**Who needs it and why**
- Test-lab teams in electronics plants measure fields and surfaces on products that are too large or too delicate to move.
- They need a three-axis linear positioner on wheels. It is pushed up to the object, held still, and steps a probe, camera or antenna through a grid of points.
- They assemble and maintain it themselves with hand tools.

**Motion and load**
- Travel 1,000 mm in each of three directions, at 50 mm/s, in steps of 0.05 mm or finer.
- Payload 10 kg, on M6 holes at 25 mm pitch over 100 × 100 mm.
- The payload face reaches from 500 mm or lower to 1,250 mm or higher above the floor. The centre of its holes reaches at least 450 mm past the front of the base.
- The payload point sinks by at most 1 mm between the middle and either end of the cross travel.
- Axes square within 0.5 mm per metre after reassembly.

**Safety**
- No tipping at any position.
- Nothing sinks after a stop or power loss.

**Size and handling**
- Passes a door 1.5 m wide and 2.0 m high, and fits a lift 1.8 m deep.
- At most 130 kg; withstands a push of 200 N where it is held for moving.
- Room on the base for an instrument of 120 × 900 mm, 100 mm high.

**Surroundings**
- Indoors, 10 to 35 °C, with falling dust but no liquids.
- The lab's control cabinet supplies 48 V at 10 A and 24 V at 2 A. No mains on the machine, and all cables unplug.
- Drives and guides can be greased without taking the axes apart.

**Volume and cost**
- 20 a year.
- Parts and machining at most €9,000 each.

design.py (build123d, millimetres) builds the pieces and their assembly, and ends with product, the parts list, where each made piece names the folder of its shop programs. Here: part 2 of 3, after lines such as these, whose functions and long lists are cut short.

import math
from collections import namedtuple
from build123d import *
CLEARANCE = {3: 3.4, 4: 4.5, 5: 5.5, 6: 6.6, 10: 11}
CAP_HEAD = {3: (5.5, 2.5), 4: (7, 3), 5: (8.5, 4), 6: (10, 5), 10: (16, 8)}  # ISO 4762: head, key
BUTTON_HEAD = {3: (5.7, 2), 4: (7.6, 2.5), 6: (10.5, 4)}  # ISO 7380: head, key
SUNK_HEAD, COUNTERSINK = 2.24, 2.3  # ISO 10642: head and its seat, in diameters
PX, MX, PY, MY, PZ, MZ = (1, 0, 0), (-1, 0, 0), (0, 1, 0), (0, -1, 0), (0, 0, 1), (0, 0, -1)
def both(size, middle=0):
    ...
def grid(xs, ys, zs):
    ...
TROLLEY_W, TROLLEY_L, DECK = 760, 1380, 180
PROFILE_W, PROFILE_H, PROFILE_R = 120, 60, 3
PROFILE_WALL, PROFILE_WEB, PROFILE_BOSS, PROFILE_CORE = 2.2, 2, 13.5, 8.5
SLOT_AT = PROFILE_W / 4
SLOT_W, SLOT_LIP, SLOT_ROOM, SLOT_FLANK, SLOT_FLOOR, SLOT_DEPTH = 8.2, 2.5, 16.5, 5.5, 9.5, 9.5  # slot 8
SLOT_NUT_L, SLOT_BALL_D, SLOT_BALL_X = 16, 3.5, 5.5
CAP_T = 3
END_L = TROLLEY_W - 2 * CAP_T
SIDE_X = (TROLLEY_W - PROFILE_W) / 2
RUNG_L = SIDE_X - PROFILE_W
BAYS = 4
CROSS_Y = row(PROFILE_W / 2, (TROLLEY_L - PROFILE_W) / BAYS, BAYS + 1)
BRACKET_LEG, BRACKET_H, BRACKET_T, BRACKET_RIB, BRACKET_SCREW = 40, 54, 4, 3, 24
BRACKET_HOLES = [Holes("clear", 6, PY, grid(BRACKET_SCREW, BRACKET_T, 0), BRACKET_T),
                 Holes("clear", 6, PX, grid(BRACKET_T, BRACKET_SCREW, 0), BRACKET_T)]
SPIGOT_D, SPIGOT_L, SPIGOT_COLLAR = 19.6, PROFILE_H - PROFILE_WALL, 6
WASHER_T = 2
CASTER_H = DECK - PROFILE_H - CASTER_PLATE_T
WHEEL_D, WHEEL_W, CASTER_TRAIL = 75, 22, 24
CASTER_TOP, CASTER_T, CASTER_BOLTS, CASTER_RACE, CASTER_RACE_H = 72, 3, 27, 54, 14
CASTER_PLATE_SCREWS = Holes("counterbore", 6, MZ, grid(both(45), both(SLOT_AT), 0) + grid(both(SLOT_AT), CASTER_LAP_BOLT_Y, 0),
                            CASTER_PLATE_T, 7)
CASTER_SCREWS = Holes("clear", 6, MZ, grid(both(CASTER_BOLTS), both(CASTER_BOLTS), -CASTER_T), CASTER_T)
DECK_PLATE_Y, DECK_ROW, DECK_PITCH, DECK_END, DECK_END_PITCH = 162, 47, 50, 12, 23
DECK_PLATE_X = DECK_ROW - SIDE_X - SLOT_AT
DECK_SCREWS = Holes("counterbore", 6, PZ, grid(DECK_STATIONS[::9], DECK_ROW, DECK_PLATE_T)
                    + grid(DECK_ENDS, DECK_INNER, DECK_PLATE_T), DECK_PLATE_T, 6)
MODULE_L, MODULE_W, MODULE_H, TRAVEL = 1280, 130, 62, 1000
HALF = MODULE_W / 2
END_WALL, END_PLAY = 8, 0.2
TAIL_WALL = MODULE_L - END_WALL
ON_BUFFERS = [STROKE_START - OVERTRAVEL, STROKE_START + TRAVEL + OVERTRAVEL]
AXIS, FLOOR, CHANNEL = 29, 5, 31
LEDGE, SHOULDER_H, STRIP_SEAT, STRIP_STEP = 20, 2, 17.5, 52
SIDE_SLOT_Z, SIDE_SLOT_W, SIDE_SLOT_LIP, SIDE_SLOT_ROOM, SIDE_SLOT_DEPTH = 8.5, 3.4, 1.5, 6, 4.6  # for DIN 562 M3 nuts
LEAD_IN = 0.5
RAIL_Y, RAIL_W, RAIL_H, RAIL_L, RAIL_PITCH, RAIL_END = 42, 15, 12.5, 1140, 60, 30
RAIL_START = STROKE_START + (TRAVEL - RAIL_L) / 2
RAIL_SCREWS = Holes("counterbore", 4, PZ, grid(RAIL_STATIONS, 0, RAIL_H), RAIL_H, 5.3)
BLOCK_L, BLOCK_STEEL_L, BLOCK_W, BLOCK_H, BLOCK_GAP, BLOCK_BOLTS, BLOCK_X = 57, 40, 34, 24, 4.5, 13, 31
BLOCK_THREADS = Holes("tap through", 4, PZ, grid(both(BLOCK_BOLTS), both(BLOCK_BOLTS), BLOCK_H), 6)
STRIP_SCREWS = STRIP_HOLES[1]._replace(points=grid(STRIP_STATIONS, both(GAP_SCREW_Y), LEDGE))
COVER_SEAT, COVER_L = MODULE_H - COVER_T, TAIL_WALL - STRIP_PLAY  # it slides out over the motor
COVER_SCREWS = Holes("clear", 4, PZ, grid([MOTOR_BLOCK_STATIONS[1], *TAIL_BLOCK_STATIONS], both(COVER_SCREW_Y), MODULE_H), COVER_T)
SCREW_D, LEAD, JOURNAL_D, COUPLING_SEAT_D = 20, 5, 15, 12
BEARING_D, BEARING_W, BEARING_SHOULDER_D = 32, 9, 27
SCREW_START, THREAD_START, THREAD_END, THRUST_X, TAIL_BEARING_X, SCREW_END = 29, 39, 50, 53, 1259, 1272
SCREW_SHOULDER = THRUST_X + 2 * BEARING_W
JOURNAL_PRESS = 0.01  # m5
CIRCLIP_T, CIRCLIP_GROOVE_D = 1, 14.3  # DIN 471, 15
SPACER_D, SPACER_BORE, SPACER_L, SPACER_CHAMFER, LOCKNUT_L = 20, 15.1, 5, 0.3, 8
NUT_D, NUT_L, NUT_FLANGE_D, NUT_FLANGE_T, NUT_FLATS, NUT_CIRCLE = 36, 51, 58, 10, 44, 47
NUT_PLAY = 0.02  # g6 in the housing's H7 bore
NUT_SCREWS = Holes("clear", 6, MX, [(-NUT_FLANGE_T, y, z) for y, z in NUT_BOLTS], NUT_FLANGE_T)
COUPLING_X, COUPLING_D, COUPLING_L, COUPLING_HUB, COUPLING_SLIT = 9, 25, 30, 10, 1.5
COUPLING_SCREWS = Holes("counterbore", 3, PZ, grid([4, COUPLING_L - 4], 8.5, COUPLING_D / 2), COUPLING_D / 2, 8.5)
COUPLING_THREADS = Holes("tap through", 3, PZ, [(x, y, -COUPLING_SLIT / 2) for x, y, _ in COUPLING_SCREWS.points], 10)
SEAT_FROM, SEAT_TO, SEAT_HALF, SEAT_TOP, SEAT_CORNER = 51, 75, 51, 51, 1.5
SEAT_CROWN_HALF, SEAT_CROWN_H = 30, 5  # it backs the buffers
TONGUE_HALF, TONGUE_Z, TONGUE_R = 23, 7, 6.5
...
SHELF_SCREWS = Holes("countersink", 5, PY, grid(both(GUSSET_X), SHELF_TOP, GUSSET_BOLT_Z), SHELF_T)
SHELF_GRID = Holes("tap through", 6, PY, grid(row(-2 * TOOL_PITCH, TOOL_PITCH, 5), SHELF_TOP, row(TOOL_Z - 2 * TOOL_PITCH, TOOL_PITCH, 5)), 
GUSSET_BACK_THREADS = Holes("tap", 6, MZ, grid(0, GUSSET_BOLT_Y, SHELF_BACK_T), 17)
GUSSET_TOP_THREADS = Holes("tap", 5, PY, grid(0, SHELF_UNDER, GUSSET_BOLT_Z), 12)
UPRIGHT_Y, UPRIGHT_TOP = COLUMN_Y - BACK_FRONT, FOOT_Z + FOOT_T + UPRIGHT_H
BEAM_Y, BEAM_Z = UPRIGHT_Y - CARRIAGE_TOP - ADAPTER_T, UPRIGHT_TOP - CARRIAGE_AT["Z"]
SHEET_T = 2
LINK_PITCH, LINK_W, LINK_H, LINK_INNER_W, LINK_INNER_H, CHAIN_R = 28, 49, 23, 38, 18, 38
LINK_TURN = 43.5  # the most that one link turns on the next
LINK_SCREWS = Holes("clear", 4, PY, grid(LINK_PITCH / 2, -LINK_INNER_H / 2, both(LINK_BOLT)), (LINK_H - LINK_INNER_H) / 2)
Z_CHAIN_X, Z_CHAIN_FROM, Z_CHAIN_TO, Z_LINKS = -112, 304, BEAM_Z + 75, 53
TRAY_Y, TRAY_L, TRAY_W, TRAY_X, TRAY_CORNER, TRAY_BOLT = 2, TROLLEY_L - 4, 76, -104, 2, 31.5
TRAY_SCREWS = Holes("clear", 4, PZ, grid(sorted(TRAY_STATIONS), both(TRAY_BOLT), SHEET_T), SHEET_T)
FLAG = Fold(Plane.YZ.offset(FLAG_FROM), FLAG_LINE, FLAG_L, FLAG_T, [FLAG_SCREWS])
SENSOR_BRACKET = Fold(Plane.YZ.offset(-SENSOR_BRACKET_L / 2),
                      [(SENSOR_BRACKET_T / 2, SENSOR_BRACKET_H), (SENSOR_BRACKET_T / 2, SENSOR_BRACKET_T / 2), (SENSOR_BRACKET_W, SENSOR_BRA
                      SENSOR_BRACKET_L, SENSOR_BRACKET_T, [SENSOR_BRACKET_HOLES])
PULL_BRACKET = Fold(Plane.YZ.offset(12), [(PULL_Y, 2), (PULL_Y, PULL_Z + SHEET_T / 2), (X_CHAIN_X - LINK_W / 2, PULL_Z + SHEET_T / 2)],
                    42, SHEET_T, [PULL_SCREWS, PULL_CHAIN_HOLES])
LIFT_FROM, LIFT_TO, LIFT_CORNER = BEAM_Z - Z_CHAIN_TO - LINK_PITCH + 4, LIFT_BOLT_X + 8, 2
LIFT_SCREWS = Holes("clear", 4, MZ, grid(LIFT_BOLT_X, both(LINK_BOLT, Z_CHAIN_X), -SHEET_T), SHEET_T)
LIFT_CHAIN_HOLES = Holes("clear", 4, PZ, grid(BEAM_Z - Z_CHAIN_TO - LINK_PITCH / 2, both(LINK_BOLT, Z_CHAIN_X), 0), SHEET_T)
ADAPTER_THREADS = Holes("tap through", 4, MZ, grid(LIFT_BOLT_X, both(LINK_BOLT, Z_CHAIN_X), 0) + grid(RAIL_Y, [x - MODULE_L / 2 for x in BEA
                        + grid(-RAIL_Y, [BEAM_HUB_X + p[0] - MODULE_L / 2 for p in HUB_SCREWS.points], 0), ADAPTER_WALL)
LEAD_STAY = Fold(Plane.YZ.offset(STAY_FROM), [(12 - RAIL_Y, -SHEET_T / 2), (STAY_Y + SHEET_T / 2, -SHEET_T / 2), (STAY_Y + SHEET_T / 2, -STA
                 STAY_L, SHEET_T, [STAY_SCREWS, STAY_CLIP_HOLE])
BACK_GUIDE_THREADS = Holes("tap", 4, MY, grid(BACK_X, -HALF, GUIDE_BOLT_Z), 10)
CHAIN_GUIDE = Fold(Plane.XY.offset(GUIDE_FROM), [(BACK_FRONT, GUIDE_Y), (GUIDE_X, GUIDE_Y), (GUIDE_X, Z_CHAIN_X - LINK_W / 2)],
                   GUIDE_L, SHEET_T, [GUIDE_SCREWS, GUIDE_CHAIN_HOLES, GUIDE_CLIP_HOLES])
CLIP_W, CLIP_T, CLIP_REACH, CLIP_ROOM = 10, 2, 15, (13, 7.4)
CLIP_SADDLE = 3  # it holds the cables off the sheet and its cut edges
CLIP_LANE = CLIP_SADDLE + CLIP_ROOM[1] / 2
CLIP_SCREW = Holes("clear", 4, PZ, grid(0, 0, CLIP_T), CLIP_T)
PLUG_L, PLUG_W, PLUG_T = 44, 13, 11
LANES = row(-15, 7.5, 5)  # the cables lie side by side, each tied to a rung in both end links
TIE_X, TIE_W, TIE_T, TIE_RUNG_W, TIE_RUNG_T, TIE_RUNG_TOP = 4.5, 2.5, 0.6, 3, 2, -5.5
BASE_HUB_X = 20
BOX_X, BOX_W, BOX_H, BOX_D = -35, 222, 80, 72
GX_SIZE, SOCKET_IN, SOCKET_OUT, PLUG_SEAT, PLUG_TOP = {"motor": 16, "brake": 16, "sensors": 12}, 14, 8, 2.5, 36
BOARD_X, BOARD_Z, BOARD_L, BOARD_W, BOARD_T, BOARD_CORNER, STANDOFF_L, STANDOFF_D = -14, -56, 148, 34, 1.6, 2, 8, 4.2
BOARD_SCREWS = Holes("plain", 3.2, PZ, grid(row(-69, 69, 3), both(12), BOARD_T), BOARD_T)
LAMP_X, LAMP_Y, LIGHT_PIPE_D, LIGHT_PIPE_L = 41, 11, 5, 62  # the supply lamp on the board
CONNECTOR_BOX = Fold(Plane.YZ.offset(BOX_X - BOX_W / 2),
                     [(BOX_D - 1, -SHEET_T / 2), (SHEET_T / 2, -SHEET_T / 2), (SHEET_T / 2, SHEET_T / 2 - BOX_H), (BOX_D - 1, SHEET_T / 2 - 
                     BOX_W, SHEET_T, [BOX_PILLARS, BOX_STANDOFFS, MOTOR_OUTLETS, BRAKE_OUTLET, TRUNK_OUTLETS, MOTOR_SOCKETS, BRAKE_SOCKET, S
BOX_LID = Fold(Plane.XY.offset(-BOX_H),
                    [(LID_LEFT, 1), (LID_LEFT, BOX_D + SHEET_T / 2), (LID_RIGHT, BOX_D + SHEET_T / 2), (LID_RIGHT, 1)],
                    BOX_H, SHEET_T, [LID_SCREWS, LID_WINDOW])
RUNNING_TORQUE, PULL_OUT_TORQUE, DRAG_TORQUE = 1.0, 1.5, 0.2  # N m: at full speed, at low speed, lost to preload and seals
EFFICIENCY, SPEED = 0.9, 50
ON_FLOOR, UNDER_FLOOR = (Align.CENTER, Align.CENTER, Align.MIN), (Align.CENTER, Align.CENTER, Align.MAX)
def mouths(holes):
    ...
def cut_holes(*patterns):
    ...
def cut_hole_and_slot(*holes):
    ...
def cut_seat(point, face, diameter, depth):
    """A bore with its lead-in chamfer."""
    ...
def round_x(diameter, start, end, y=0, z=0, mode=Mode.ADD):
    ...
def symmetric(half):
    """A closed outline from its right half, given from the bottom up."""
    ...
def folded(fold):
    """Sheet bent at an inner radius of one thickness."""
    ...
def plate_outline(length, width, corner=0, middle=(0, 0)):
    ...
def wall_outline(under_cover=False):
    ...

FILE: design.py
def cheek_outline(tongue):
    """The part of an end block that stands on the body, with a tongue for the bearing or a bay for the coupling."""
    with BuildSketch() as outline:
        Polygon(*symmetric([(TONGUE_HALF, TONGUE_Z), (TONGUE_HALF, PAD)] * tongue
                           + [(HALF, PAD), (HALF, CHEEK_SIDE), (CHEEK_HALF, CHEEK_EDGE), (CHEEK_CROWN, COVER_SEAT)]), align=None)
        if tongue:
            fillet(outline.vertices().group_by(Axis.Y)[1].sort_by(Axis.X)[1:3], TONGUE_R)
        else:
            Rectangle(COUPLING_BAY, 2 * MODULE_H, mode=Mode.SUBTRACT)
    return outline.sketch


def make_motor_block():
    with BuildPart() as part:
        extrude(Plane.YZ * wall_outline(under_cover=True), END_WALL, PX)
        extrude(Plane.YZ.offset(END_WALL) * cheek_outline(False), MOTOR_BLOCK_L - END_WALL, PX)
        round_x(SHAFT_HOLE_D, 0, END_WALL, z=AXIS, mode=Mode.SUBTRACT)
        cut_seat((0, 0, AXIS), MX, PILOT_D, PILOT_DEPTH)  # NEMA 23 pilot
        cut_holes(MOTOR_THREADS, MOTOR_BLOCK_WELLS, MOTOR_BLOCK_SCREWS, MOTOR_BLOCK_COVER, MOTOR_BLOCK_DOWELS)
    return part.part


def make_tail_block(wall=END_WALL):
    with BuildPart() as part:
        extrude(Plane.YZ.offset(TAIL_WALL) * wall_outline(), wall, PX)
        extrude(Plane.YZ.offset(TAIL_FACE) * cheek_outline(True), TAIL_WALL - TAIL_FACE, PX)
        round_x(BEARING_SHOULDER_D, TAIL_FACE, TAIL_FACE + TAIL_RECESS_DEPTH, z=AXIS, mode=Mode.SUBTRACT)
        cut_seat((TAIL_FACE, 0, AXIS), MX, BEARING_D, TAIL_BORE_DEPTH)  # H7; the 6002 floats in it
        cut_holes(TAIL_BUFFERS, TAIL_BLOCK_WELLS, TAIL_BLOCK_SCREWS, STOP_WELLS, STOP_SCREWS, TAIL_BLOCK_COVER, TAIL_BLOCK_DOWELS)
    return part.part


def make_nose_block():
    front = MODULE_L + NOSE
    with BuildPart() as part:
        add(make_tail_block(END_WALL + NOSE))
        with BuildSketch(Plane.XZ):
            Polygon((front - NOSE_BEVEL_L, MODULE_H), (front, MODULE_H - NOSE_BEVEL_L * math.tan(math.radians(NOSE_BEVEL))), (front, MODULE_H), align=None)
        extrude(amount=HALF, both=True, mode=Mode.SUBTRACT)
        with BuildSketch(Plane.YZ.offset(front)):
            with Locations(*[(y, NOTCH_Z) for y in both(HALF)]):
                SlotOverall(2 * NOTCH_L, NOTCH_W)
            with Locations(*[(y, 0) for y in both(NOTCH_Y)]):
                SlotOverall(2 * NOTCH_L, NOTCH_W, rotation=90)
        extrude(amount=-NOTCH_DEPTH, mode=Mode.SUBTRACT)
    return part.part


def seat_outline():
    with BuildSketch() as outline:
        Polygon(*symmetric([(TONGUE_HALF, TONGUE_Z), (TONGUE_HALF, LEDGE), (SEAT_HALF, LEDGE), (SEAT_HALF, SEAT_TOP),
                            (SEAT_CROWN_HALF + SEAT_CROWN_H, SEAT_TOP), (SEAT_CROWN_HALF, SEAT_TOP + SEAT_CROWN_H)]), align=None)
        _, feet, top, _ = (level.sort_by(Axis.X) for level in outline.vertices().group_by(Axis.Y))
        fillet(feet[1:3] + top[1:3], TONGUE_R)
        sides = outline.vertices().group_by(Axis.X)
        chamfer((sides[0] + sides[-1]).group_by(Axis.Y)[-1], SEAT_CORNER)
    return outline.sketch


def make_bearing_seat():
    with BuildPart() as part:
        extrude(Plane.YZ.offset(SEAT_FROM) * seat_outline(), SEAT_TO - SEAT_FROM, PX)
        round_x(BEARING_SHOULDER_D, SEAT_FROM, SEAT_TO, z=AXIS, mode=Mode.SUBTRACT)
        cut_seat((SEAT_FROM, 0, AXIS), MX, BEARING_D, SCREW_SHOULDER - SEAT_FROM)  # H7, for two 7002
        cut_holes(SEAT_THREADS, SEAT_BUFFERS, SEAT_SCREWS, SEAT_DOWELS)
    return part.part


def retainer_outline():
    return plate_outline(RETAINER_W, RETAINER_W, RETAINER_CORNER, (0, AXIS))


def make_retainer():
    with BuildPart() as part:
        extrude(Plane.YZ.offset(RETAINER_FACE) * retainer_outline(), RETAINER_T, MX)
        round_x(RETAINER_SPIGOT_D, RETAINER_FACE, THRUST_X, z=AXIS)
        round_x(BEARING_SHOULDER_D, RETAINER_FACE - RETAINER_T, THRUST_X, z=AXIS, mode=Mode.SUBTRACT)
        cut_holes(RETAINER_SCREWS)
    return part.part


def make_spacer():
    with BuildPart() as part:
        Cylinder(SPACER_D / 2, SPACER_L, align=ON_FLOOR)
        chamfer(part.edges().filter_by(GeomType.CIRCLE), SPACER_CHAMFER)
        Hole(SPACER_BORE / 2)
    return part.part


def carriage_outline():
    with BuildSketch() as outline:
        Rectangle(CARRIAGE_L, MODULE_W)
        with GridLocations(0, 2 * BUFFER_Y, 1, 2):
            Rectangle(-HORN_TIP, BUFFER_D - 1, align=(Align.MAX, Align.CENTER))
        fillet(outline.vertices().group_by(Axis.X)[1].sort_by(Axis.Y)[1:-1], HORN_R)
    return outline.sketch


def make_carriage():
    channel = (HOUSING_W + HOUSING_PLAY) / 2
    with BuildPart() as part:
        with BuildSketch(Plane.YZ):
            Polygon(*symmetric([(channel, HOUSING_TOP), (channel, CARRIAGE_BASE), (HALF, CARRIAGE_BASE), (HALF, CARRIAGE_TOP),
                                (CARRIAGE_LEDGE, CARRIAGE_TOP), (CARRIAGE_LEDGE, CARRIAGE_NECK), (HUMP_HALF, CARRIAGE_NECK),
                                (HUMP_HALF, CARRIAGE_HUMP)]), align=None)
            with Locations((DATUM_Y, CARRIAGE_BASE)):
                Rectangle(HALF + DATUM_Y, DATUM_H, align=Align.MAX)
        extrude(amount=CARRIAGE_L, both=True)
        extrude(carriage_outline(), CARRIAGE_TOP, mode=Mode.INTERSECT)
        cut_holes(CARRIAGE_BLOCK_SCREWS, CARRIAGE_THREADS, CARRIAGE_DOWELS, CARRIAGE_NUT_SCREWS, CARRIAGE_NUT_DOWELS, CARRIAGE_FLAG_THREADS)
    return part.part


def housing_outline(ears):
    with BuildSketch() as outline:
        with Locations((0, AXIS)):
            Rectangle(HOUSING_W, NUT_FLATS)
            if ears:
                Polygon(*symmetric([(HOUSING_W / 2, -HOUSING_EAR_ROOT / 2), (NUT_FLANGE_D / 2, -HOUSING_EAR_H / 2),
                                    (NUT_FLANGE_D / 2, HOUSING_EAR_H / 2), (HOUSING_W / 2, HOUSING_EAR_ROOT / 2)]), align=None)
        if ears:
            levels = outline.vertices().group_by(Axis.Y)
            fillet(levels[1] + levels[-2], HOUSING_EAR_R)
    return outline.sketch


def make_nut_housing():
    with BuildPart() as part:
        extrude(Plane.YZ.offset(HOUSING_FACE) * housing_outline(False), HOUSING_L, PX)
        extrude(Plane.YZ.offset(HOUSING_FACE) * housing_outline(True), HOUSING_EARS, PX)
        cut_seat((HOUSING_FACE, 0, AXIS), MX, NUT_D, HOUSING_L)  # H7: it centres the SFU2005 nut
        cut_holes(HOUSING_NUT_THREADS, HOUSING_THREADS, HOUSING_DOWELS)
    return part.part


def make_flag():
    return folded(FLAG)


def make_sensor_bracket():
    return folded(SENSOR_BRACKET)


# ================================================================ Pieces between the modules
def foot_outline():
    return plate_outline(PLATE_L / 2 + FOOT_REAR, PLATE_W, FOOT_CORNER, ((PLATE_L / 2 - FOOT_REAR) / 2, 0))


def make_foot():
    with BuildPart() as part:
        extrude(foot_outline(), FOOT_T)
        cut_holes(FOOT_SCREWS, FOOT_UP_SCREWS, FOOT_SIDE_THREADS)
        cut_hole_and_slot(PLATE_DOWEL, FOOT_UP_DOWEL)
    return part.part


def back_plate_outline():
    return plate_outline(MODULE_W, BACK_H, 1, (0, BACK_H / 2))


def make_back_plate():
    with BuildPart() as part:
        extrude(Plane.YZ.offset(BACK_REAR) * back_plate_outline(), BACK_T, PX)
        cut_holes(BACK_RIB_SCREWS, BACK_MODULE_SCREWS, BACK_FOOT_THREADS, BACK_DOWELS, BACK_LOCATORS, BACK_GUIDE_THREADS)
    return part.part


def rib_outline():
    with BuildSketch() as outline:
        with Locations((BACK_REAR, 0)):
            Polygon((0, 0), (0, RIB_H), (-RIB_TIP, RIB_H), (-RIB_FOOT, RIB_HEEL), (-RIB_FOOT, 0), align=None)
    return outline.sketch


def make_rib():
    with BuildPart() as part:
        extrude(Plane.XZ * rib_outline(), RIB_T / 2, both=True)
        cut_holes(RIB_WAY, RIB_HUB_THREADS, RIB_FOOT_THREADS, RIB_BACK_THREADS)
    return part.part


def adapter_section(stock=0):
    """stock: what the extrusion carries on its two wide faces before they are milled."""
    back, front, side = ADAPTER_WALL, ADAPTER_T - ADAPTER_WALL, PLATE_W / 2 - ADAPTER_WEB
    with BuildSketch() as cells:
        Polygon((WEB_BACK + ADAPTER_WEB, back), (side, back), (side, front), (WEB_FRONT + ADAPTER_WEB, front), align=None)
        mirror(about=Plane.YZ)
        Polygon(*symmetric([(WEB_BACK, back), (WEB_FRONT, front)]), align=None)
        fillet(cells.vertices(), ADAPTER_R)
    with BuildSketch() as section:
        with Locations((0, ADAPTER_T / 2)):
            Rectangle(PLATE_W, ADAPTER_T + 2 * stock)
        add(cells.sketch, mode=Mode.SUBTRACT)
    return section.sketch


def make_adapter():
    with BuildPart() as part:
        extrude(Plane.XZ * adapter_section(), ADAPTER_L / 2, both=True)
        cut_holes(ADAPTER_SCREWS, ADAPTER_FRONT_WAYS, ADAPTER_MODULE_SCREWS, ADAPTER_BACK_WAYS, ADAPTER_LOCATORS, ADAPTER_THREADS)
        cut_hole_and_slot(ADAPTER_DOWEL)
    return part.part


def shelf_back_outline():
    return plate_outline(PLATE_L, PLATE_W, SHELF_BACK_CORNER)


def make_shelf_back():
    with BuildPart() as part:
        extrude(shelf_back_outline(), SHELF_BACK_T)
        cut_holes(SHELF_BACK_SCREWS, SHELF_BACK_GUSSET_SCREWS, SHELF_BACK_SHELF_SCREWS)
        cut_hole_and_slot(PLATE_DOWEL)
    return part.part


def shelf_outline():
    with BuildSketch() as outline:
        with Locations((0, SHELF_BACK_T)):
            Rectangle(PLATE_L, SHELF_L, align=(Align.CENTER, Align.MIN))
        chamfer(outline.vertices().group_by(Axis.Y)[-1], SHELF_CORNER)
    return outline.sketch


def make_shelf():
    with BuildPart() as part:
        extrude(Plane.XZ.offset(-SHELF_UNDER) * shelf_outline(), SHELF_T, PY)
        cut_holes(SHELF_SCREWS, SHELF_GRID, SHELF_EDGE_THREADS)
    return part.part


def gusset_outline():
    with BuildSketch() as outline:
        with Locations((0, SHELF_BACK_T)):
            Polygon((-PLATE_W / 2, 0), (SHELF_UNDER, 0), (SHELF_UNDER, GUSSET_L), (SHELF_UNDER - GUSSET_TIP, GUSSET_L),
                    (-PLATE_W / 2, GUSSET_HEEL), align=None)
    return outline.sketch


def make_gusset():
    with BuildPart() as part:
        extrude(Plane.YZ * gusset_outline(), GUSSET_T / 2, both=True)
        cut_holes(GUSSET_BACK_THREADS, GUSSET_TOP_THREADS)
    return part.part


def make_pull_bracket():
    return folded(PULL_BRACKET)


def lift_outline():
    with BuildSketch() as outline:
        with Locations((LIFT_FROM, Z_CHAIN_X)):
            RectangleRounded(LIFT_TO - LIFT_FROM, LINK_W, LIFT_CORNER, align=(Align.MIN, Align.CENTER))
    return outline.sketch


def make_lift_bracket():
    with BuildPart() as part:
        extrude(lift_outline(), SHEET_T, MZ)
        cut_holes(LIFT_SCREWS, LIFT_CHAIN_HOLES)
    return part.part


def make_lead_stay():
    return folded(LEAD_STAY)


def make_chain_guide():
    return folded(CHAIN_GUIDE)


def make_connector_box():
    return folded(CONNECTOR_BOX)


def make_box_lid():
    return folded(BOX_LID)


def make_sensor_board():
    with BuildPart() as part:
        with BuildSketch():
            RectangleRounded(BOARD_L, BOARD_W, BOARD_CORNER)
        extrude(amount=BOARD_T)
        cut_holes(BOARD_SCREWS)
    return part.part

# ================================================================ Bought parts, to their catalogue sizes
def hexagon(across, z=0):
    with BuildSketch(Plane.XY.offset(z)) as outline:
        RegularPolygon(across / 2, 6, major_radius=False)
    return outline.sketch


def make_cap_screw(d, length):
    head, key = CAP_HEAD[d]
    with BuildPart() as part:
        Cylinder(head / 2, d, align=ON_FLOOR)
        Cylinder(d / 2, length, align=UNDER_FLOOR)
        rims = part.edges().filter_by(GeomType.CIRCLE).sort_by(Axis.Z)
        chamfer([rims[0], rims[-1]], d / 10)
        extrude(hexagon(key, d), -0.55 * d, mode=Mode.SUBTRACT)
    return part.part


def make_button_screw(d, length):
    (head, key), height = BUTTON_HEAD[d], 0.55 * d
    with BuildPart() as part:
        with BuildSketch(Plane.XZ):
            with BuildLine():
                rim, crown = (head / 2, 0.15 * height), (0.6 * key, height)
                Polyline(crown, (0, height), (0, -length), (0.4 * d, -length), (d / 2, d / 10 - length), (d / 2, 0), (head / 2, 0), rim)
                RadiusArc(crown, rim, 0.55 * head)
            make_face()
        revolve(axis=Axis.Z)
        extrude(hexagon(key, height), -0.6 * height, mode=Mode.SUBTRACT)
    return part.part


def make_sunk_screw(d, length):
    head = SUNK_HEAD * d
    with BuildPart() as part:
        Cylinder(d / 2, length, align=UNDER_FLOOR)
        chamfer(part.edges().sort_by(Axis.Z)[0], d / 10)
        Cone(d / 2, head / 2, (head - d) / 2, align=UNDER_FLOOR)
        extrude(hexagon(d / 2 + 0.5), -0.4 * d, mode=Mode.SUBTRACT)
    return part.part


def make_dowel(d, length):
    with BuildPart() as part:
        Cylinder(d / 2, length, align=ON_FLOOR)
        chamfer(part.edges().filter_by(GeomType.CIRCLE), d / 10)
    return part.part


def make_nut(d, across, height):
    with BuildPart() as part:
        extrude(hexagon(across), height)
        Hole(d / 2)
    return part.part


def make_nylon_nut():
    with BuildPart() as part:
        extrude(hexagon(7), 3.2)
        Cylinder(3.3, 5, align=ON_FLOOR)
        chamfer(part.edges().sort_by(Axis.Z)[-1], 0.5)
        Hole(2)
    return part.part


def make_ring(bore, outside, width):
    with BuildPart() as part:
        Cylinder(outside / 2, width, align=ON_FLOOR)
        Hole(bore / 2)
    return part.part


def make_square_nut():
    with BuildPart() as part:
        Box(5.5, 5.5, 1.8, align=UNDER_FLOOR)
        Hole(1.5)
    return part.part


def make_slot_nut(d):
    """Its origin is in the profile's face, its length along x. A sprung ball on the slot's floor keeps it where it is set, in an upright slot too."""
    with BuildPart() as part:
        with BuildSketch(Plane.YZ):
            Polygon(*symmetric([(4.5, -8.5), (7.5, -5), (7.5, -SLOT_LIP), (3.9, -SLOT_LIP), (3.9, -0.5)]), align=None)
        extrude(amount=SLOT_NUT_L / 2, both=True)
        with Locations((SLOT_BALL_X, 0, SLOT_BALL_D / 2 - SLOT_DEPTH)):
            Sphere(SLOT_BALL_D / 2, rotation=(0, -90, 0))
        Hole(d / 2)
    return part.part


def make_corner_bracket():
    with BuildPart() as part:
        with BuildSketch():
            Polygon((0, 0), (BRACKET_LEG, 0), (BRACKET_LEG, BRACKET_T + 1), (BRACKET_T + 1, BRACKET_LEG), (0, BRACKET_LEG), align=None)
        extrude(amount=BRACKET_H / 2, both=True)
        with Locations((BRACKET_T, BRACKET_T)):
            Box(BRACKET_LEG, BRACKET_LEG, BRACKET_H - 2 * BRACKET_RIB, align=(Align.MIN, Align.MIN, Align.CENTER), mode=Mode.SUBTRACT)
        cut_holes(*BRACKET_HOLES)
    return part.part


def make_profile_cap():
    with BuildPart() as part:
        with BuildSketch(Plane.YZ):
            RectangleRounded(PROFILE_W, PROFILE_H, PROFILE_R)
        extrude(amount=CAP_T)
        for y in both(SLOT_AT):
            round_x(PROFILE_CORE - 0.8, -10, 0, y)
        chamfer(part.edges().group_by(Axis.X)[0] + part.edges().group_by(Axis.X)[-1], 0.8)
        with BuildSketch(Plane.YZ):  # crush ribs, 0.6 over the core hole as sold and here as crushed
            with GridLocations(2 * SLOT_AT, 0, 2, 1), PolarLocations(0, 2, angular_range=180):
                SlotOverall(PROFILE_CORE + 0.08, 2)
        extrude(amount=-8)
    return part.part


def make_caster_top():
    with BuildPart() as part:
        with BuildSketch():
            RectangleRounded(CASTER_TOP, CASTER_TOP, 8)
        extrude(amount=-CASTER_T)
        Cylinder(CASTER_RACE / 2, CASTER_RACE_H - CASTER_T - 0.1, align=UNDER_FLOOR)
        Cylinder(6, CASTER_RACE_H + 1, align=UNDER_FLOOR)  # king pin
        with Locations((0, 0, -CASTER_RACE_H - 0.1)):
            Cylinder(16, CASTER_T, align=UNDER_FLOOR)  # lower race
        cut_holes(CASTER_SCREWS)
    return part.part


def make_caster_fork():
    axle = (CASTER_TRAIL, WHEEL_D / 2 - CASTER_H)
    inside = WHEEL_W / 2 + 6
    with BuildPart() as part:
        with BuildSketch(Plane.YZ.offset(inside)):
            Polygon((-18, -CASTER_RACE_H), (axle[0] - 10, axle[1] - 4), (axle[0] + 10, axle[1]), (axle[0] + 16, -CASTER_RACE_H), align=None)
            with Locations(axle):
                Circle(11)
        extrude(amount=CASTER_T)
        round_x(14, inside + CASTER_T, inside + CASTER_T + 4, *axle)
        mirror(about=Plane.YZ)
        round_x(8, -inside, inside, *axle)
        with BuildSketch(Plane.XY.offset(-CASTER_RACE_H)):
            Circle(CASTER_RACE / 2 + 1)
            Rectangle(2 * (inside + CASTER_T), axle[0] + 16, align=(Align.CENTER, Align.MIN))
            Circle(6.05, mode=Mode.SUBTRACT)
        extrude(amount=CASTER_T)
        with BuildSketch(Plane.YZ):  # the pedal locks wheel and swivel; it is one with the fork here
            with Locations((axle[0] + 16, CASTER_T - CASTER_RACE_H)):
                Polygon((0, 0), (0, -3), (20, -17), (42, -17), (42, -14), (21, -14), align=None)
        extrude(amount=WHEEL_W / 2 + 2, both=True)
    return part.part


def make_caster_wheel():
    with BuildPart() as part:
        round_x(WHEEL_D, -WHEEL_W / 2, WHEEL_W / 2)
        fillet(part.edges().filter_by(GeomType.CIRCLE), 4)
        for side in (1, -1):
            round_x(WHEEL_D - 20, side * 4, side * WHEEL_W / 2, mode=Mode.SUBTRACT)
        round_x(22, -WHEEL_W / 2 - 5.8, WHEEL_W / 2 + 5.8)
        round_x(8.1, -WHEEL_W, WHEEL_W, mode=Mode.SUBTRACT)
    return part.part


def rail_outline(play=0):
    side = RAIL_W / 2 + play
    return symmetric([(side, 0), (side, 4 + play), (side - 2, 6 + play), (side - 2, 7.5 - play), (side, 9.5 - play),
                      (side, RAIL_H - 1.5 + play), (side - 1.5, RAIL_H + play)])


def make_rail():
    with BuildPart() as part:
        with BuildSketch(Plane.YZ):
            Polygon(*rail_outline(), align=None)
        extrude(amount=RAIL_L)
        with Locations(*RAIL_SCREWS.points):
            CounterBoreHole(CLEARANCE[4] / 2, 7.5 / 2, RAIL_SCREWS.sink, RAIL_H)
    return part.part


def make_guide_block():
    with BuildPart() as part:
        with Locations((0, 0, BLOCK_GAP)):
            Box(BLOCK_STEEL_L, BLOCK_W, BLOCK_H - BLOCK_GAP, align=ON_FLOOR)
            Box(BLOCK_L, BLOCK_W - 1, BLOCK_H - BLOCK_GAP - 1, align=ON_FLOOR)  # end caps with wipers
        with BuildSketch(Plane.YZ):
            Polygon(*rail_outline(0.04), align=None)
        extrude(amount=BLOCK_L, both=True, mode=Mode.SUBTRACT)
        cut_holes(BLOCK_THREADS)
    return part.part


def make_ball_screw():
    groove = TAIL_BEARING_X + BEARING_W
    with BuildPart() as part:
        round_x(COUPLING_SEAT_D, SCREW_START, THREAD_START)
        round_x(JOURNAL_D, THREAD_START, THRUST_X)
        round_x(JOURNAL_D + JOURNAL_PRESS, THRUST_X, groove)
        round_x(SCREW_D, SCREW_SHOULDER, TAIL_BEARING_X)  # the ball track is left off
        round_x(CIRCLIP_GROOVE_D, groove, SCREW_END)
        round_x(JOURNAL_D, groove + CIRCLIP_T + 0.1, SCREW_END)
        rims = part.edges().filter_by(GeomType.CIRCLE).sort_by(Axis.X)
        chamfer([rims[0], rims[-1]], LEAD_IN)
    return part.part


def make_ball_nut():
    with BuildPart() as part:
        with BuildSketch(Plane.YZ):
            Circle(NUT_FLANGE_D / 2)
            Rectangle(NUT_FLANGE_D, NUT_FLATS, mode=Mode.INTERSECT)
        extrude(amount=-NUT_FLANGE_T)
        round_x(NUT_D - NUT_PLAY, 0, NUT_L - NUT_FLANGE_T)
        chamfer(part.edges().sort_by(Axis.X)[-1], LEAD_IN)
        round_x(SCREW_D + 0.1, -NUT_L, NUT_L, mode=Mode.SUBTRACT)
        cut_holes(NUT_SCREWS)
    return part.part


def make_locknut():
    with BuildPart() as part:
        Cylinder(12.5, LOCKNUT_L, align=ON_FLOOR)
        Box(22, 22, LOCKNUT_L, align=ON_FLOOR, mode=Mode.INTERSECT)
        Hole(JOURNAL_D / 2)
    return part.part


def make_circlip():
    with BuildPart() as part:
        with BuildSketch():
            Circle(9.5)
            Circle(CIRCLIP_GROOVE_D / 2, mode=Mode.SUBTRACT)
            Rectangle(2, 10, align=(Align.CENTER, Align.MIN), mode=Mode.SUBTRACT)
        extrude(amount=CIRCLIP_T)
    return part.part


def make_coupling():
    with BuildPart() as part:
        round_x(COUPLING_D - 1, COUPLING_HUB, COUPLING_L - COUPLING_HUB)  # jaws and spider as one solid
        round_x(COUPLING_SEAT_D + 1, COUPLING_HUB, COUPLING_L - COUPLING_HUB, mode=Mode.SUBTRACT)
        for start, bore in ((0, SHAFT_D), (COUPLING_L - COUPLING_HUB, COUPLING_SEAT_D)):
            round_x(COUPLING_D, start, start + COUPLING_HUB)
            round_x(bore, start, start + COUPLING_HUB, mode=Mode.SUBTRACT)
            with Locations((start, 0, 0)):
                Box(COUPLING_HUB, COUPLING_D, COUPLING_SLIT, align=(Align.MIN, Align.MIN, Align.CENTER), mode=Mode.SUBTRACT)
        cut_holes(COUPLING_SCREWS, COUPLING_THREADS)
    return part.part


def motor_outline():
    """The motor's square, with its corners cut away for the mounting screws."""
    with BuildSketch() as outline:
        Rectangle(MOTOR_W, MOTOR_W)
        with GridLocations(2 * MOTOR_BOLTS + 10, 2 * MOTOR_BOLTS + 10, 2, 2):
            RectangleRounded(18.6, 18.6, 4.3, mode=Mode.SUBTRACT)
    return outline.sketch


def make_motor_flange():
    with BuildPart() as part:
        with BuildSketch(Plane.YZ):
            RectangleRounded(MOTOR_W, MOTOR_W, 4)
        extrude(amount=-MOTOR_FLANGE_T)
        extrude(Plane.YZ * motor_outline(), MOTOR_FRONT_L, MX)
        round_x(PILOT_D - 0.05, 0, 1.6)
        round_x(SHAFT_D + 0.1, -MOTOR_FRONT_L, SHAFT_L, mode=Mode.SUBTRACT)
        cut_holes(MOTOR_SCREWS)
    return part.part


def make_motor_stator():
    with BuildPart() as part:
        extrude(Plane.YZ.offset(-MOTOR_FRONT_L) * motor_outline(), MOTOR_L - MOTOR_FRONT_L - MOTOR_REAR_L, MX)
        round_x(ROTOR_D + 0.5, -MOTOR_L, 0, mode=Mode.SUBTRACT)
    return part.part


def make_motor_end_cap():
    with BuildPart() as part:
        extrude(Plane.YZ.offset(-MOTOR_L) * motor_outline(), MOTOR_REAR_L, PX)
        with Locations(MOTOR_OUTLET):
            Box(10, 4, 12, align=(Align.CENTER, Align.MIN, Align.CENTER))
        round_x(SHAFT_D + 0.1, -MOTOR_L, 0, mode=Mode.SUBTRACT)
        cut_holes(BRAKE_THREADS)
    return part.part


def make_motor_plug():
    with BuildPart() as part:
        with Locations(MOTOR_OUTLET):
            Box(*MOTOR_PLUG, align=(Align.CENTER, Align.MAX, Align.CENTER))
        chamfer(part.edges().group_by(Axis.Y)[0], 1)
    return part.part


def flatted_shaft(play=0):
    with BuildSketch() as outline:
        Circle(SHAFT_D / 2 + play)
        with Locations((0, SHAFT_FLAT + play)):
            Rectangle(SHAFT_D, SHAFT_D, align=(Align.CENTER, Align.MIN), mode=Mode.SUBTRACT)
    return outline.sketch


def make_motor_rotor(rear_shaft=0):
    with BuildPart() as part:
        round_x(SHAFT_D, -MOTOR_L, SHAFT_L)
        chamfer(part.edges().sort_by(Axis.X)[-1], LEAD_IN)
        round_x(ROTOR_D, MOTOR_REAR_L - MOTOR_L + 1, -MOTOR_FRONT_L - 1)
        if rear_shaft:
            extrude(Plane.YZ.offset(-MOTOR_L) * flatted_shaft(), rear_shaft, MX)
    return part.part


def make_brake():
    disc = -MOTOR_L - BRAKE_PLATE
    with BuildPart() as part:
        extrude(Plane.YZ.offset(-MOTOR_L) * plate_outline(MOTOR_W, MOTOR_W, 7), BRAKE_L, MX)
        chamfer(part.edges().group_by(Axis.X)[0], 1.5)
        round_x(SHAFT_D + 2, -MOTOR_L, disc - 12, mode=Mode.SUBTRACT)
        round_x(BRAKE_DISC_D + 2, disc + 0.1, disc - BRAKE_DISC_T - 0.1, mode=Mode.SUBTRACT)
        cut_holes(BRAKE_SCREWS)
    return part.part


def make_brake_disc():
    disc = -MOTOR_L - BRAKE_PLATE
    with BuildPart() as part:
        round_x(BRAKE_DISC_D, disc, disc - BRAKE_DISC_T)
        extrude(Plane.YZ.offset(disc) * flatted_shaft(0.02), BRAKE_DISC_T, MX, mode=Mode.SUBTRACT)
    return part.part


def make_buffer():
    with BuildPart() as part:
        Cylinder(BUFFER_D / 2, BUFFER_L, align=ON_FLOOR)
        fillet(part.edges().sort_by(Axis.Z)[-1], 1.5)
        Cylinder(2, BUFFER_STUD, align=UNDER_FLOOR)
    return part.part


def make_sensor():
    with BuildPart() as part:
        with BuildSketch(Plane.XZ):
            RectangleRounded(SENSOR_FLANGE, SENSOR_FLANGE_H, 2)
        extrude(amount=-SENSOR_FLANGE_T)
        with Locations((0, SENSOR_W / 2, -SENSOR_FLANGE_H / 2)):
            Box(SENSOR_T, SENSOR_W, SENSOR_H, align=ON_FLOOR)
            with Locations((0, 0, SENSOR_H)):
                Box(SENSOR_T, 5, 10.5, align=UNDER_FLOOR, mode=Mode.SUBTRACT)
        cut_holes(SENSOR_SCREWS)
    return part.part


def make_distributor():
    """Three M8 plugs at +x, the trunk cable at -x."""
    with BuildPart() as part:
        with BuildSketch():
            RectangleRounded(HUB_L, HUB_W, 2)
        extrude(amount=HUB_T)
        for y in HUB_PORTS:
            round_x(10, HUB_L / 2, HUB_L / 2 + HUB_PLUG_L, y, HUB_T / 2)
        round_x(10, -HUB_L / 2, -HUB_L / 2 - HUB_BOSS_L, 0, HUB_T / 2)
        cut_holes(HUB_SCREWS)
    return part.part


def make_chain_link(end=False):
    """x runs from its pins to its eyes, y to the inside of the bend. The outer bars meet when the chain is straight, the inner ones at its radius.
    The inner bars unclip, so that the looms are laid in with their plugs on; here they are one with the link"""
    cheek, bar, web = (LINK_W - LINK_INNER_W) / 2, (LINK_H - LINK_INNER_H) / 2, LINK_PITCH - LINK_H - 0.6
    lap = cheek / 2 - 0.1
    with BuildPart() as part:
        with BuildSketch(Plane.XY.offset(LINK_INNER_W / 2)):
            Circle(LINK_H / 2 - 0.2)
            Rectangle(LINK_PITCH / 2, LINK_H, align=(Align.MIN, Align.CENTER))
        extrude(amount=lap)
        with BuildSketch(Plane.XY.offset(LINK_INNER_W / 2)):
            Circle(3)
            with Locations((LINK_PITCH / 2, 0)):
                Rectangle(web, LINK_H)
        extrude(amount=cheek)
        with BuildSketch(Plane.XY.offset(LINK_W / 2)):
            with Locations((LINK_PITCH, 0)):
                Circle(LINK_H / 2 - 0.2)
                Rectangle(LINK_PITCH / 2, LINK_H, align=(Align.MAX, Align.CENTER))
                Circle(3.15, mode=Mode.SUBTRACT)
        extrude(amount=-lap)
        mirror(about=Plane.XY)
        with Locations((LINK_PITCH / 2, (bar - LINK_H) / 2)):
            Box(web, bar, LINK_INNER_W)
            Box(LINK_PITCH - 0.2, bar, LINK_INNER_W - 0.4)
        if end:
            with BuildSketch(Plane.XZ.offset(-TIE_RUNG_TOP)):
                with Locations((TIE_X, 0)):
                    Rectangle(2 * TIE_X, LINK_INNER_W)
                    Rectangle(TIE_W + 0.2, LINK_INNER_W, mode=Mode.SUBTRACT)
                with Locations(*[(TIE_X, lane) for lane in LANES]):
                    Rectangle(2 * TIE_X, TIE_RUNG_W)
            extrude(amount=TIE_RUNG_T, dir=MY)
            cut_holes(LINK_SCREWS)
        else:
            with Locations((LINK_PITCH / 2, (LINK_H - bar) / 2)):
                Box(LINK_PITCH - LINK_H * math.tan(math.radians(LINK_TURN / 2)), bar, LINK_INNER_W)
    return part.part


def make_cable_tie(d):
    """Drawn tight round a cable and its rung; the head is left off"""
    middle, foot = TIE_RUNG_TOP + d / 2, TIE_RUNG_TOP - TIE_RUNG_T
    with BuildPart() as part:
        with BuildSketch(Plane.ZY):
            for grow, mode in ((TIE_T, Mode.ADD), (0, Mode.SUBTRACT)):
                Polygon(*symmetric([(TIE_RUNG_W / 2 + grow, foot - grow), (d / 2 + grow, middle)]), align=None, mode=mode)
                with Locations((0, middle)):
                    Circle(d / 2 + grow, mode=mode)
        extrude(amount=TIE_W / 2, both=True)
    return part.part


def make_lead_clip():
    room = SENSOR_BRACKET_T + 2 * LEAD_LANE + 0.5
    with BuildPart() as part:
        with BuildSketch(Plane.YZ):
            with Locations((0, LEAD_Z)):
                Rectangle(LEAD_CLIP_SCREW.depth, 10, align=(Align.MIN, Align.MIN))
                Rectangle(room + LEAD_CLIP_WALL, LEAD_LANE + 2 * LEAD_CLIP_WALL, align=(Align.MIN, Align.CENTER))
                Rectangle(room, LEAD_LANE, align=(Align.MIN, Align.CENTER), mode=Mode.SUBTRACT)
        extrude(amount=LEAD_CLIP_W / 2, both=True)
        cut_holes(LEAD_CLIP_SCREW)
    return part.part


def make_glide_strip():
    with BuildPart() as part:
        Box(GLIDE_L, GLIDE_W, GLIDE_T, align=ON_FLOOR)
        chamfer(part.edges().group_by(Axis.Z)[-1].filter_by(Axis.Y), LEAD_IN)
    return part.part


def make_glide_tape():
    with BuildPart() as part:
        Box(GLIDE_L, GLIDE_W, GLIDE_TAPE_T, align=ON_FLOOR)
    return part.part


def make_cable_clip():
    """Its strap unlatches, so that the looms are laid in; here it is one with the saddle"""
    width, height = CLIP_ROOM
    with BuildPart() as part:
        with BuildSketch(Plane.YZ) as section:
            with Locations((CLIP_REACH, 0)):
                Rectangle(width + 2 * CLIP_T, CLIP_SADDLE + height + CLIP_T, align=(Align.CENTER, Align.MIN))
            fillet(section.vertices().group_by(Axis.Y)[-1], 3)
            with Locations((-CLIP_W / 2, 0)):
                Rectangle(CLIP_REACH, CLIP_T, align=(Align.MIN, Align.MIN))
            with Locations((CLIP_REACH, CLIP_LANE)):
                RectangleRounded(width, height, 1, mode=Mode.SUBTRACT)
        extrude(amount=CLIP_W / 2, both=True)
        cut_holes(CLIP_SCREW)
    return part.part


def make_inline_plug():
    with BuildPart() as part:
        Box(PLUG_W - 2, PLUG_T - 2, PLUG_L)
        Box(PLUG_W, PLUG_T, PLUG_L / 2)
        fillet(part.edges().filter_by(Axis.Z), 1.5)
        with Locations((0, -PLUG_T / 2, 0)):
            Box(4, 4, 14)  # latch
    return part.part


def make_loom_plug(d):
    """Its ring screws onto the socket; the keyed insert is left off"""
    with BuildPart() as part:
        with BuildSketch(Plane.XZ):
            ring, grip = d / 2 + 1.5, d / 2 - 0.5
            Polygon((0, SOCKET_OUT), (d / 2, SOCKET_OUT), (d / 2, PLUG_SEAT), (ring, PLUG_SEAT), (ring, 11), (grip, 11), (grip, PLUG_TOP - 10),
                    (grip - 1.5, PLUG_TOP - 7), (grip - 1.5, PLUG_TOP), (0, PLUG_TOP), align=None)
        revolve(axis=Axis.Z)
    return part.part


def make_socket(d):
    with BuildPart() as part:
        Cylinder(d / 2, SOCKET_IN - 4, align=UNDER_FLOOR)
        Cylinder(d / 2 - 2.5, SOCKET_IN, align=UNDER_FLOOR)
        Cylinder(d / 2 + 1.5, 2, align=ON_FLOOR)
        Cylinder(d / 2, SOCKET_OUT, align=ON_FLOOR)
        Cylinder(d / 2 - 1.6, SOCKET_OUT, align=ON_FLOOR, mode=Mode.SUBTRACT)
        with Locations((0, d / 2 - 1.8)):
            Box(2, 2, SOCKET_OUT, align=ON_FLOOR)  # key
    return part.part


def make_light_pipe():
    with BuildPart() as part:
        Cylinder(LIGHT_PIPE_D / 2 + 1.5, 1.5, align=ON_FLOOR)
        fillet(part.edges().sort_by(Axis.Z)[-1], 1)
        Cylinder(LIGHT_PIPE_D / 2, LIGHT_PIPE_L, align=UNDER_FLOOR)
    return part.part


def make_pillar():
    with BuildPart() as part:
        extrude(hexagon(10), BOX_D - SHEET_T)
        Cylinder(3, 10, align=UNDER_FLOOR)
        with Locations((0, 0, BOX_D - SHEET_T)):
            Hole(3, 12)
    return part.part


# ================================================================ Where each copy goes, and when
places, bodies, joins, joints, stops, couples, loops, cables, drives = {}, {"trolley": []}, [], [], [], [], [], [], []
frame_nuts = {"spine": [], "left rungs": [], "right rungs": [], "sides": [], "ends": []}

MODULES = {"X": Plane((0, BED_Y + BED_L, DECK + BED_T), MY, PZ).location,
           "Z": Plane((0, UPRIGHT_Y, UPRIGHT_TOP), MZ, MY).location,
           "Y": Plane((-MODULE_L / 2, BEAM_Y, BEAM_Z), PX, MY).location}
TABLES = {axis: place * Pos(CARRIAGE_AT[axis], 0, CARRIAGE_TOP) for axis, place in MODULES.items()}
WORLD, ALONG_X, FLIP = Location(), Rot(0, 90, 0), Rot(180, 0, 0)
ON_FOOT = TABLES["X"] * Pos(0, 0, FOOT_T)
BOX = Pos(0, TROLLEY_L, DECK)
HUBS = {"X": Pos(BASE_HUB_X, CROSS_Y[-1] + SLOT_AT, DECK),
        "Z": ON_FOOT * Plane((RIB_WAY_X, RIB_Y + RIB_T / 2, UPRIGHT_HUB_Z), PZ, PY).location,
        "Y": MODULES["Y"] * Pos(BEAM_HUB_X, RAIL_Y, -ADAPTER_T) * FLIP}


def at(place, point=(0, 0, 0)):
    return [round(v, 4) for v in (place * Pos(*point)).position]


def way(place, direction):
    return [round(v, 5) for v in ((place * Pos(*direction)).position - place.position).normalized()]


def put(piece, body, *spots):
    first = len(places.setdefault(piece, [])) + 1
    places[piece] += spots
    copies = [f"{piece}-{first + k}" for k in range(len(spots))]
    bodies.setdefault(body, []).extend(copies)
    return copies


def step(copies, place=WORLD, direction=PZ, travel=80):
    return {"put": copies, "from": way(place, direction), "travel": travel}


def group(name, steps, place, direction, travel=150):
    return [{"group": name, "steps": steps}, step(["@" + name], place, direction, travel)]


def fasten(screw, body, spots, holes, travel=50):
    spots = spots if isinstance(spots, list) else [spots]
    return step(put(screw, body, *[spot * mouth * Pos(0, 0, -holes.sink) for spot in spots for mouth in mouths(holes)]), spots[0], holes.face, travel)


def bolt(body, place, holes, grip):
    """Button screws with self-locking nuts behind."""
    nuts = put("Nylon nut M4", body, *[place * mouth * Pos(0, 0, -grip) * FLIP for mouth in mouths(holes)])
    return [fasten("Button screw M4x12", body, place, holes), step(nuts, place, -Vector(holes.face), 20)]


def pin(dowel, body, place, holes, host):
    copies = put(dowel, body, *[place * mouth * Pos(0, 0, -holes.depth) for mouth in mouths(holes)])
    joins.extend([copy, host, "press"] for copy in copies)
    return step(copies, place, holes.face, 30)


def behind(place, holes):
    """Where each screw of a pattern leaves its piece."""
    return [at(place * mouth, (0, 0, -holes.depth)) for mouth in mouths(holes)]


def nuts_in_frame(place, holes):
    face = way(place, holes.face)
    for point in behind(place, holes):
        x, y, _ = Vector(point) - Vector(face) * SLOT_LIP
        where = ("ends" if not PROFILE_W < y < TROLLEY_L - PROFILE_W else "spine" if abs(x) < PROFILE_W / 2
                 else "sides" if abs(x) > SIDE_X - PROFILE_W / 2 else "left rungs" if x < 0 else "right rungs")
        frame_nuts[where] += put(f"Slot nut M{holes.size}", "trolley", Plane(point, PY if where in ("spine", "sides") else PX, face).location)


def to_frame(screw, spots, holes):
    for spot in spots:
        nuts_in_frame(spot, holes)
    return fasten(screw, "trolley", spots, holes)


def nuts_in_module(axis, body, spots, holes):
    return put(f"Slot nut M{holes.size}", body, *[Plane(point, way(MODULES[axis], PX), way(spot, holes.face)).location
                                                  for spot in spots for point in behind(spot, holes)])


def lengthwise(x, y, z=DECK):
    return Plane((x, y, z), PY, PZ).location


def lay_trolley():
    body, level = "trolley", DECK - PROFILE_H / 2
    steps = [{"put": put("Spine", body, lengthwise(0, TROLLEY_L / 2, level))}, step(frame_nuts["spine"], WORLD, MY, TROLLEY_L)]
    for side, name in ((-1, "left rungs"), (1, "right rungs")):
        steps += [step(put("Rung", body, *[Pos(side * SIDE_X / 2, y, level) for y in CROSS_Y[1:-1]]), WORLD, (side, 0, 0)),
                  step(frame_nuts[name], WORLD, (side, 0, 0), SIDE_X),
                  step(put("Side member", body, lengthwise(side * SIDE_X, TROLLEY_L / 2, level)), WORLD, (side, 0, 0))]
    ends = put("Front member", body, Pos(0, CROSS_Y[0], level)) + put("Rear member", body, Pos(0, CROSS_Y[-1], level))
    steps += [step(frame_nuts["sides"], WORLD, MY, TROLLEY_L), step(ends[:1], WORLD, MY), step(ends[1:], WORLD, PY),
              step(frame_nuts["ends"], WORLD, MX, TROLLEY_W + SLOT_NUT_L)]
    bays = [(x, (a + b) / 2) for x in both(SIDE_X / 2) for a, b in zip(CROSS_Y, CROSS_Y[1:])]
    bay_l = CROSS_Y[1] - CROSS_Y[0] - PROFILE_W
    for quarter, (i, j) in enumerate([(-1, -1), (1, -1), (1, 1), (-1, 1)]):
        corners = [Pos(x + i * RUNG_L / 2, y + j * bay_l / 2, level) * Rot(0, 0, 90 * quarter) for x, y in bays]
        steps += [step(put("Corner bracket", body, *corners)), *[to_frame("Screw M6x12", corners, holes) for holes in BRACKET_HOLES]]
    for turn in (Rot(0, 0, 0), Rot(0, 0, 180)):
        caps = put("Profile cap", body, *[Pos(0, y, level) * turn * Pos(END_L / 2, 0, 0) for y in CROSS_Y[::BAYS]])
        joins.extend([cap, end, "press"] for cap, end in zip(caps, ends))
        steps.append(step(caps, turn, PX))

    # The spigots are TIG welded into the handle's legs, and the seams dressed flush
    legs = [Pos(x, CROSS_Y[-1], DECK) for x in both(SIDE_X)]
    handle, spigots = put("Handle", body, Pos(0, CROSS_Y[-1], DECK + SPIGOT_COLLAR)), put("Handle spigot", body, *legs)
    joins.extend([spigot, *handle, "weld"] for spigot in spigots)
    under = [leg * Pos(0, 0, -PROFILE_H) * FLIP for leg in legs]
    steps += [*group("handle", [{"put": handle}, step(spigots, WORLD, MZ)], WORLD, PZ),
              step(put("Washer M10", body, *under), WORLD, MZ), step(put("Screw M10x25", body, *[spot * Pos(0, 0, WASHER_T) for spot in under]), WORLD, MZ)]

    corners = [Pos(*point) for point in grid(both(SIDE_X), CROSS_Y[::BAYS], CASTER_H)]
    plates = [corner * Rot(0, 0, 180 * (corner.position.Y > TROLLEY_L / 2)) for corner in corners]
    steps += [step(put("Caster plate", body, *plates), WORLD, MZ), to_frame("Screw M6x16", plates, CASTER_PLATE_SCREWS)]
    for k, corner in enumerate(corners, 1):
        axle = corner * Pos(0, CASTER_TRAIL, WHEEL_D / 2 - CASTER_H)
        steps.append(step(put("Caster top", body, corner) + put("Caster fork", f"fork {k}", corner) + put("Caster wheel", f"wheel {k}", axle), WORLD, MZ))
        joints.append({"name": f"swivel {k}", "type": "hinge", "on": body, "moves": f"fork {k}", "at": at(corner, (0, 0, -CASTER_RACE_H)), "axis": PZ})
        joints.append({"name": f"wheel {k}", "type": "hinge", "on": f"fork {k}", "moves": f"wheel {k}", "at": at(axle), "axis": PX})
    steps.append(fasten("Screw M6x16", body, corners, CASTER_SCREWS))

    for piece, spot, screw, holes in (("Deck plate", lengthwise(DECK_PLATE_X, DECK_PLATE_Y), "Screw M6x12", DECK_SCREWS),
                                      ("Chain tray", lengthwise(TRAY_X, TRAY_Y), "Button screw M4x10", TRAY_SCREWS),
                                      ("Distributor", HUBS["X"], "Screw M4x16", HUB_SCREWS)):
        steps += [step(put(piece, body, spot)), to_frame(screw, [spot], holes)]
    spot = lengthwise(0, BED_Y)
    bed = put("Bed plate", body, spot)
    return [*steps, *group("bed", [{"put": bed}, pin("Dowel 6x10", body, spot, BED_LOCATORS, *bed)], WORLD, PZ), to_frame("Screw M6x16", [spot], BED_SCREWS)]

def lay_module(axis, base, rider, tail="Tail block", motor_turn=0, slot_nuts=(), mounting=()):
    """One module. slot_nuts are set in its underside; it goes onto two dowels of what carries it, and mounting screws it there."""
    place, spindle = MODULES[axis], f"{axis} screw"
    slide, line = place * Pos(CARRIAGE_AT[axis], 0, 0), place * Pos(0, 0, AXIS)
    motor, nut_place, coupling_place = line * Rot(motor_turn, 0, 0), slide * Pos(HOUSING_FACE, 0, AXIS), line * Pos(COUPLING_X, 0, 0)
    brackets = [place * Pos(x, HALF, 0) for x in SENSOR_STATIONS]
    sensors = [bracket * Pos(0, SENSOR_BRACKET_T, SIDE_SLOT_Z) for bracket in brackets]
    clips = [place * Pos(x, HALF, 0) for x in LEAD_CLIP_X]

    def on_screw(x):
        return line * Pos(x, 0, 0) * ALONG_X

    screw, nut = put("Ball screw", spindle, line), put("Ball nut", rider, nut_place)
    housing, seat = put("Nut housing", rider, slide), put("Bearing seat", base, place)
    coupling, carriage = put("Coupling", spindle, coupling_place), put("Carriage", rider, slide)
    near, far = fasten("Buffer", base, place, SEAT_BUFFERS), fasten("Buffer", base, place, TAIL_BUFFERS)
    bearings = []
    for kind, x in (("Thrust", THRUST_X + BEARING_W), ("Thrust", THRUST_X), ("Tail", TAIL_BEARING_X)):
        inner, outer = put(f"{kind} bearing inner ring", spindle, on_screw(x)), put(f"{kind} bearing outer ring", base, on_screw(x))
        joins.append([*inner, *screw, "press"])
        bearings.append(step(inner + outer, place, MX if kind == "Thrust" else PX))
    screw_steps = [
        {"put": screw + nut}, *group(f"{axis} nut housing", [{"put": housing}, pin("Dowel 4x12", rider, slide, HOUSING_DOWELS, *housing)], place, PX, MODULE_L),
        fasten("Screw M6x20", rider, nut_place, NUT_SCREWS), step(seat, place, MX), *bearings[:2],
        step(put("Retainer", base, place), place, MX), fasten("Screw M4x12", base, place, RETAINER_SCREWS),
        step(put("Spacer", spindle, on_screw(THRUST_X - SPACER_L)), place, MX),
        step(put("Locknut", spindle, on_screw(THRUST_X - SPACER_L - LOCKNUT_L)), place, MX), near,
        step(coupling, place, MX), bearings[2], step(put("Circlip", spindle, on_screw(TAIL_BEARING_X + BEARING_W)), place, PX),
        *group(f"{axis} tail", [{"put": put(tail, base, place)}, far], place, PX)]

    body = put("Module body", base, place)
    flange, stator = put("Motor flange", base, motor), put("Motor stator", base, motor)
    rotor = put("Braked rotor" if axis == "Z" else "Motor rotor", spindle, motor)
    square_nuts = put("Square nut M3", base, *[spot * mouth * Pos(0, 0, -holes.depth - SIDE_SLOT_LIP)
                                               for spots, holes in ((brackets, SENSOR_BRACKET_HOLES), (clips, LEAD_CLIP_SCREW))
                                               for spot in spots for mouth in mouths(holes)])
    tape = put("Glide tape", rider, slide * Pos(0, 0, CARRIAGE_HUMP))
    glide = put("Glide strip", rider, slide * Pos(0, 0, CARRIAGE_HUMP + GLIDE_TAPE_T))
    carriage_steps = [{"put": carriage}, pin("Dowel 5x16", rider, slide, CARRIAGE_DOWELS, *carriage), step(tape, place), step(glide, place)]
    steps = [
        {"put": body}, step([*square_nuts, *slot_nuts], place, MX, MODULE_L),
        step(put("Rail", base, *(rails := [place * Pos(RAIL_START, y, LEDGE) for y in both(RAIL_Y)])), place),
        fasten("Screw M4x16", base, rails, RAIL_SCREWS),
        step(put("Right strip", base, place) + put("Left strip", base, place), place), fasten("Button screw M4x10", base, place, STRIP_SCREWS),
        step(put("Guide block", rider, *[slide * Pos(*point) for point in grid(both(BLOCK_X), both(RAIL_Y), LEDGE)]), place, MX, MODULE_L),
        *[pin("Dowel 4x12", base, place, holes, *body) for holes in (BODY_DOWELS, BODY_PAD_DOWELS)], *group(f"{axis} screw", screw_steps, place, PZ),
        *[fasten("Screw M5x30", base, place, holes) for holes in (SEAT_SCREWS, STOP_SCREWS)], fasten("Screw M4x30", base, place, TAIL_BLOCK_SCREWS),
        *group(f"{axis} carriage", carriage_steps, place, PZ),
        fasten("Screw M4x8", rider, slide, CARRIAGE_BLOCK_SCREWS), fasten("Sunk screw M4x16", rider, slide, CARRIAGE_NUT_SCREWS),
        step(put("Motor block", base, place), place), fasten("Screw M4x30", base, place, MOTOR_BLOCK_SCREWS),
        step(flange + stator + put("Motor end cap", base, motor) + put("Motor plug", base, motor) + rotor, place, MX),
        fasten("Screw M4x12", base, motor, MOTOR_SCREWS),
        fasten("Screw M3x12", spindle, coupling_place, COUPLING_SCREWS)]
    if axis == "Z":
        steps += [step(put("Brake", base, motor) + put("Brake disc", spindle, motor), place, MX), fasten("Screw M3x40", base, motor, BRAKE_SCREWS)]
    steps += [step(put("Sensor bracket", base, *brackets), place, PY),
              step(put("Sensor", base, *sensors), place, PY), fasten("Screw M3x8", base, sensors, SENSOR_SCREWS),
              step(put("Lead clip", base, *clips), place, PY), fasten("Button screw M3x6", base, clips, LEAD_CLIP_SCREW),
              step(put("Flag", rider, slide), place), fasten("Button screw M3x6", rider, slide, FLAG_SCREWS)]

    ends = [x - CARRIAGE_AT[axis] for x in ON_BUFFERS]
    thrust = 2000 * math.pi * EFFICIENCY / LEAD
    joins.extend([[*coupling, *screw, "clamp"], [*coupling, *rotor, "clamp"], [*tape, *carriage, "glue"], [*glide, *tape, "glue"]])
    joints.append({"name": axis, "type": "slide", "on": base, "moves": rider, "at": at(slide, (0, 0, AXIS)), "axis": way(place, PX), "range": ends})
    joints.append({"name": spindle, "type": "hinge", "on": base, "moves": spindle, "at": at(on_screw(THRUST_X + BEARING_W)), "axis": way(place, PX)})
    couples.append({"follows": spindle, "drive": axis, "ratio": -360 / LEAD, "between": screw + nut, "unit": True})
    stops.extend({"joint": axis, "at": end, "between": [*carriage, buffers["put"][0]]} for end, buffers in zip(ends, (near, far)))
    drives.append({"joint": axis, "by": stator + rotor, "rated": round((RUNNING_TORQUE - DRAG_TORQUE) * thrust),
                   "peak": round((PULL_OUT_TORQUE - DRAG_TORQUE) * thrust), "speed": SPEED, "brake": axis == "Z"})
    return [*group(f"{axis} module", steps, place, PZ), *mounting]


def lay_covers():
    """Each cover slides in over its motor and under what the carriage bears, and comes out so for greasing."""
    return [s for place, body in zip(MODULES.values(), ("trolley", "column", "beam"))
            for s in (step(put("Cover", body, place), place, MX, MODULE_L + MOTOR_L + BRAKE_L), fasten("Cover screw", body, place, COVER_SCREWS))]


def lay_base():
    return lay_module("X", "trolley", "column", "Nose block", 180, mounting=[fasten("Sunk screw M5x16", "trolley", MODULES["X"], BODY_FLOOR_SCREWS)])
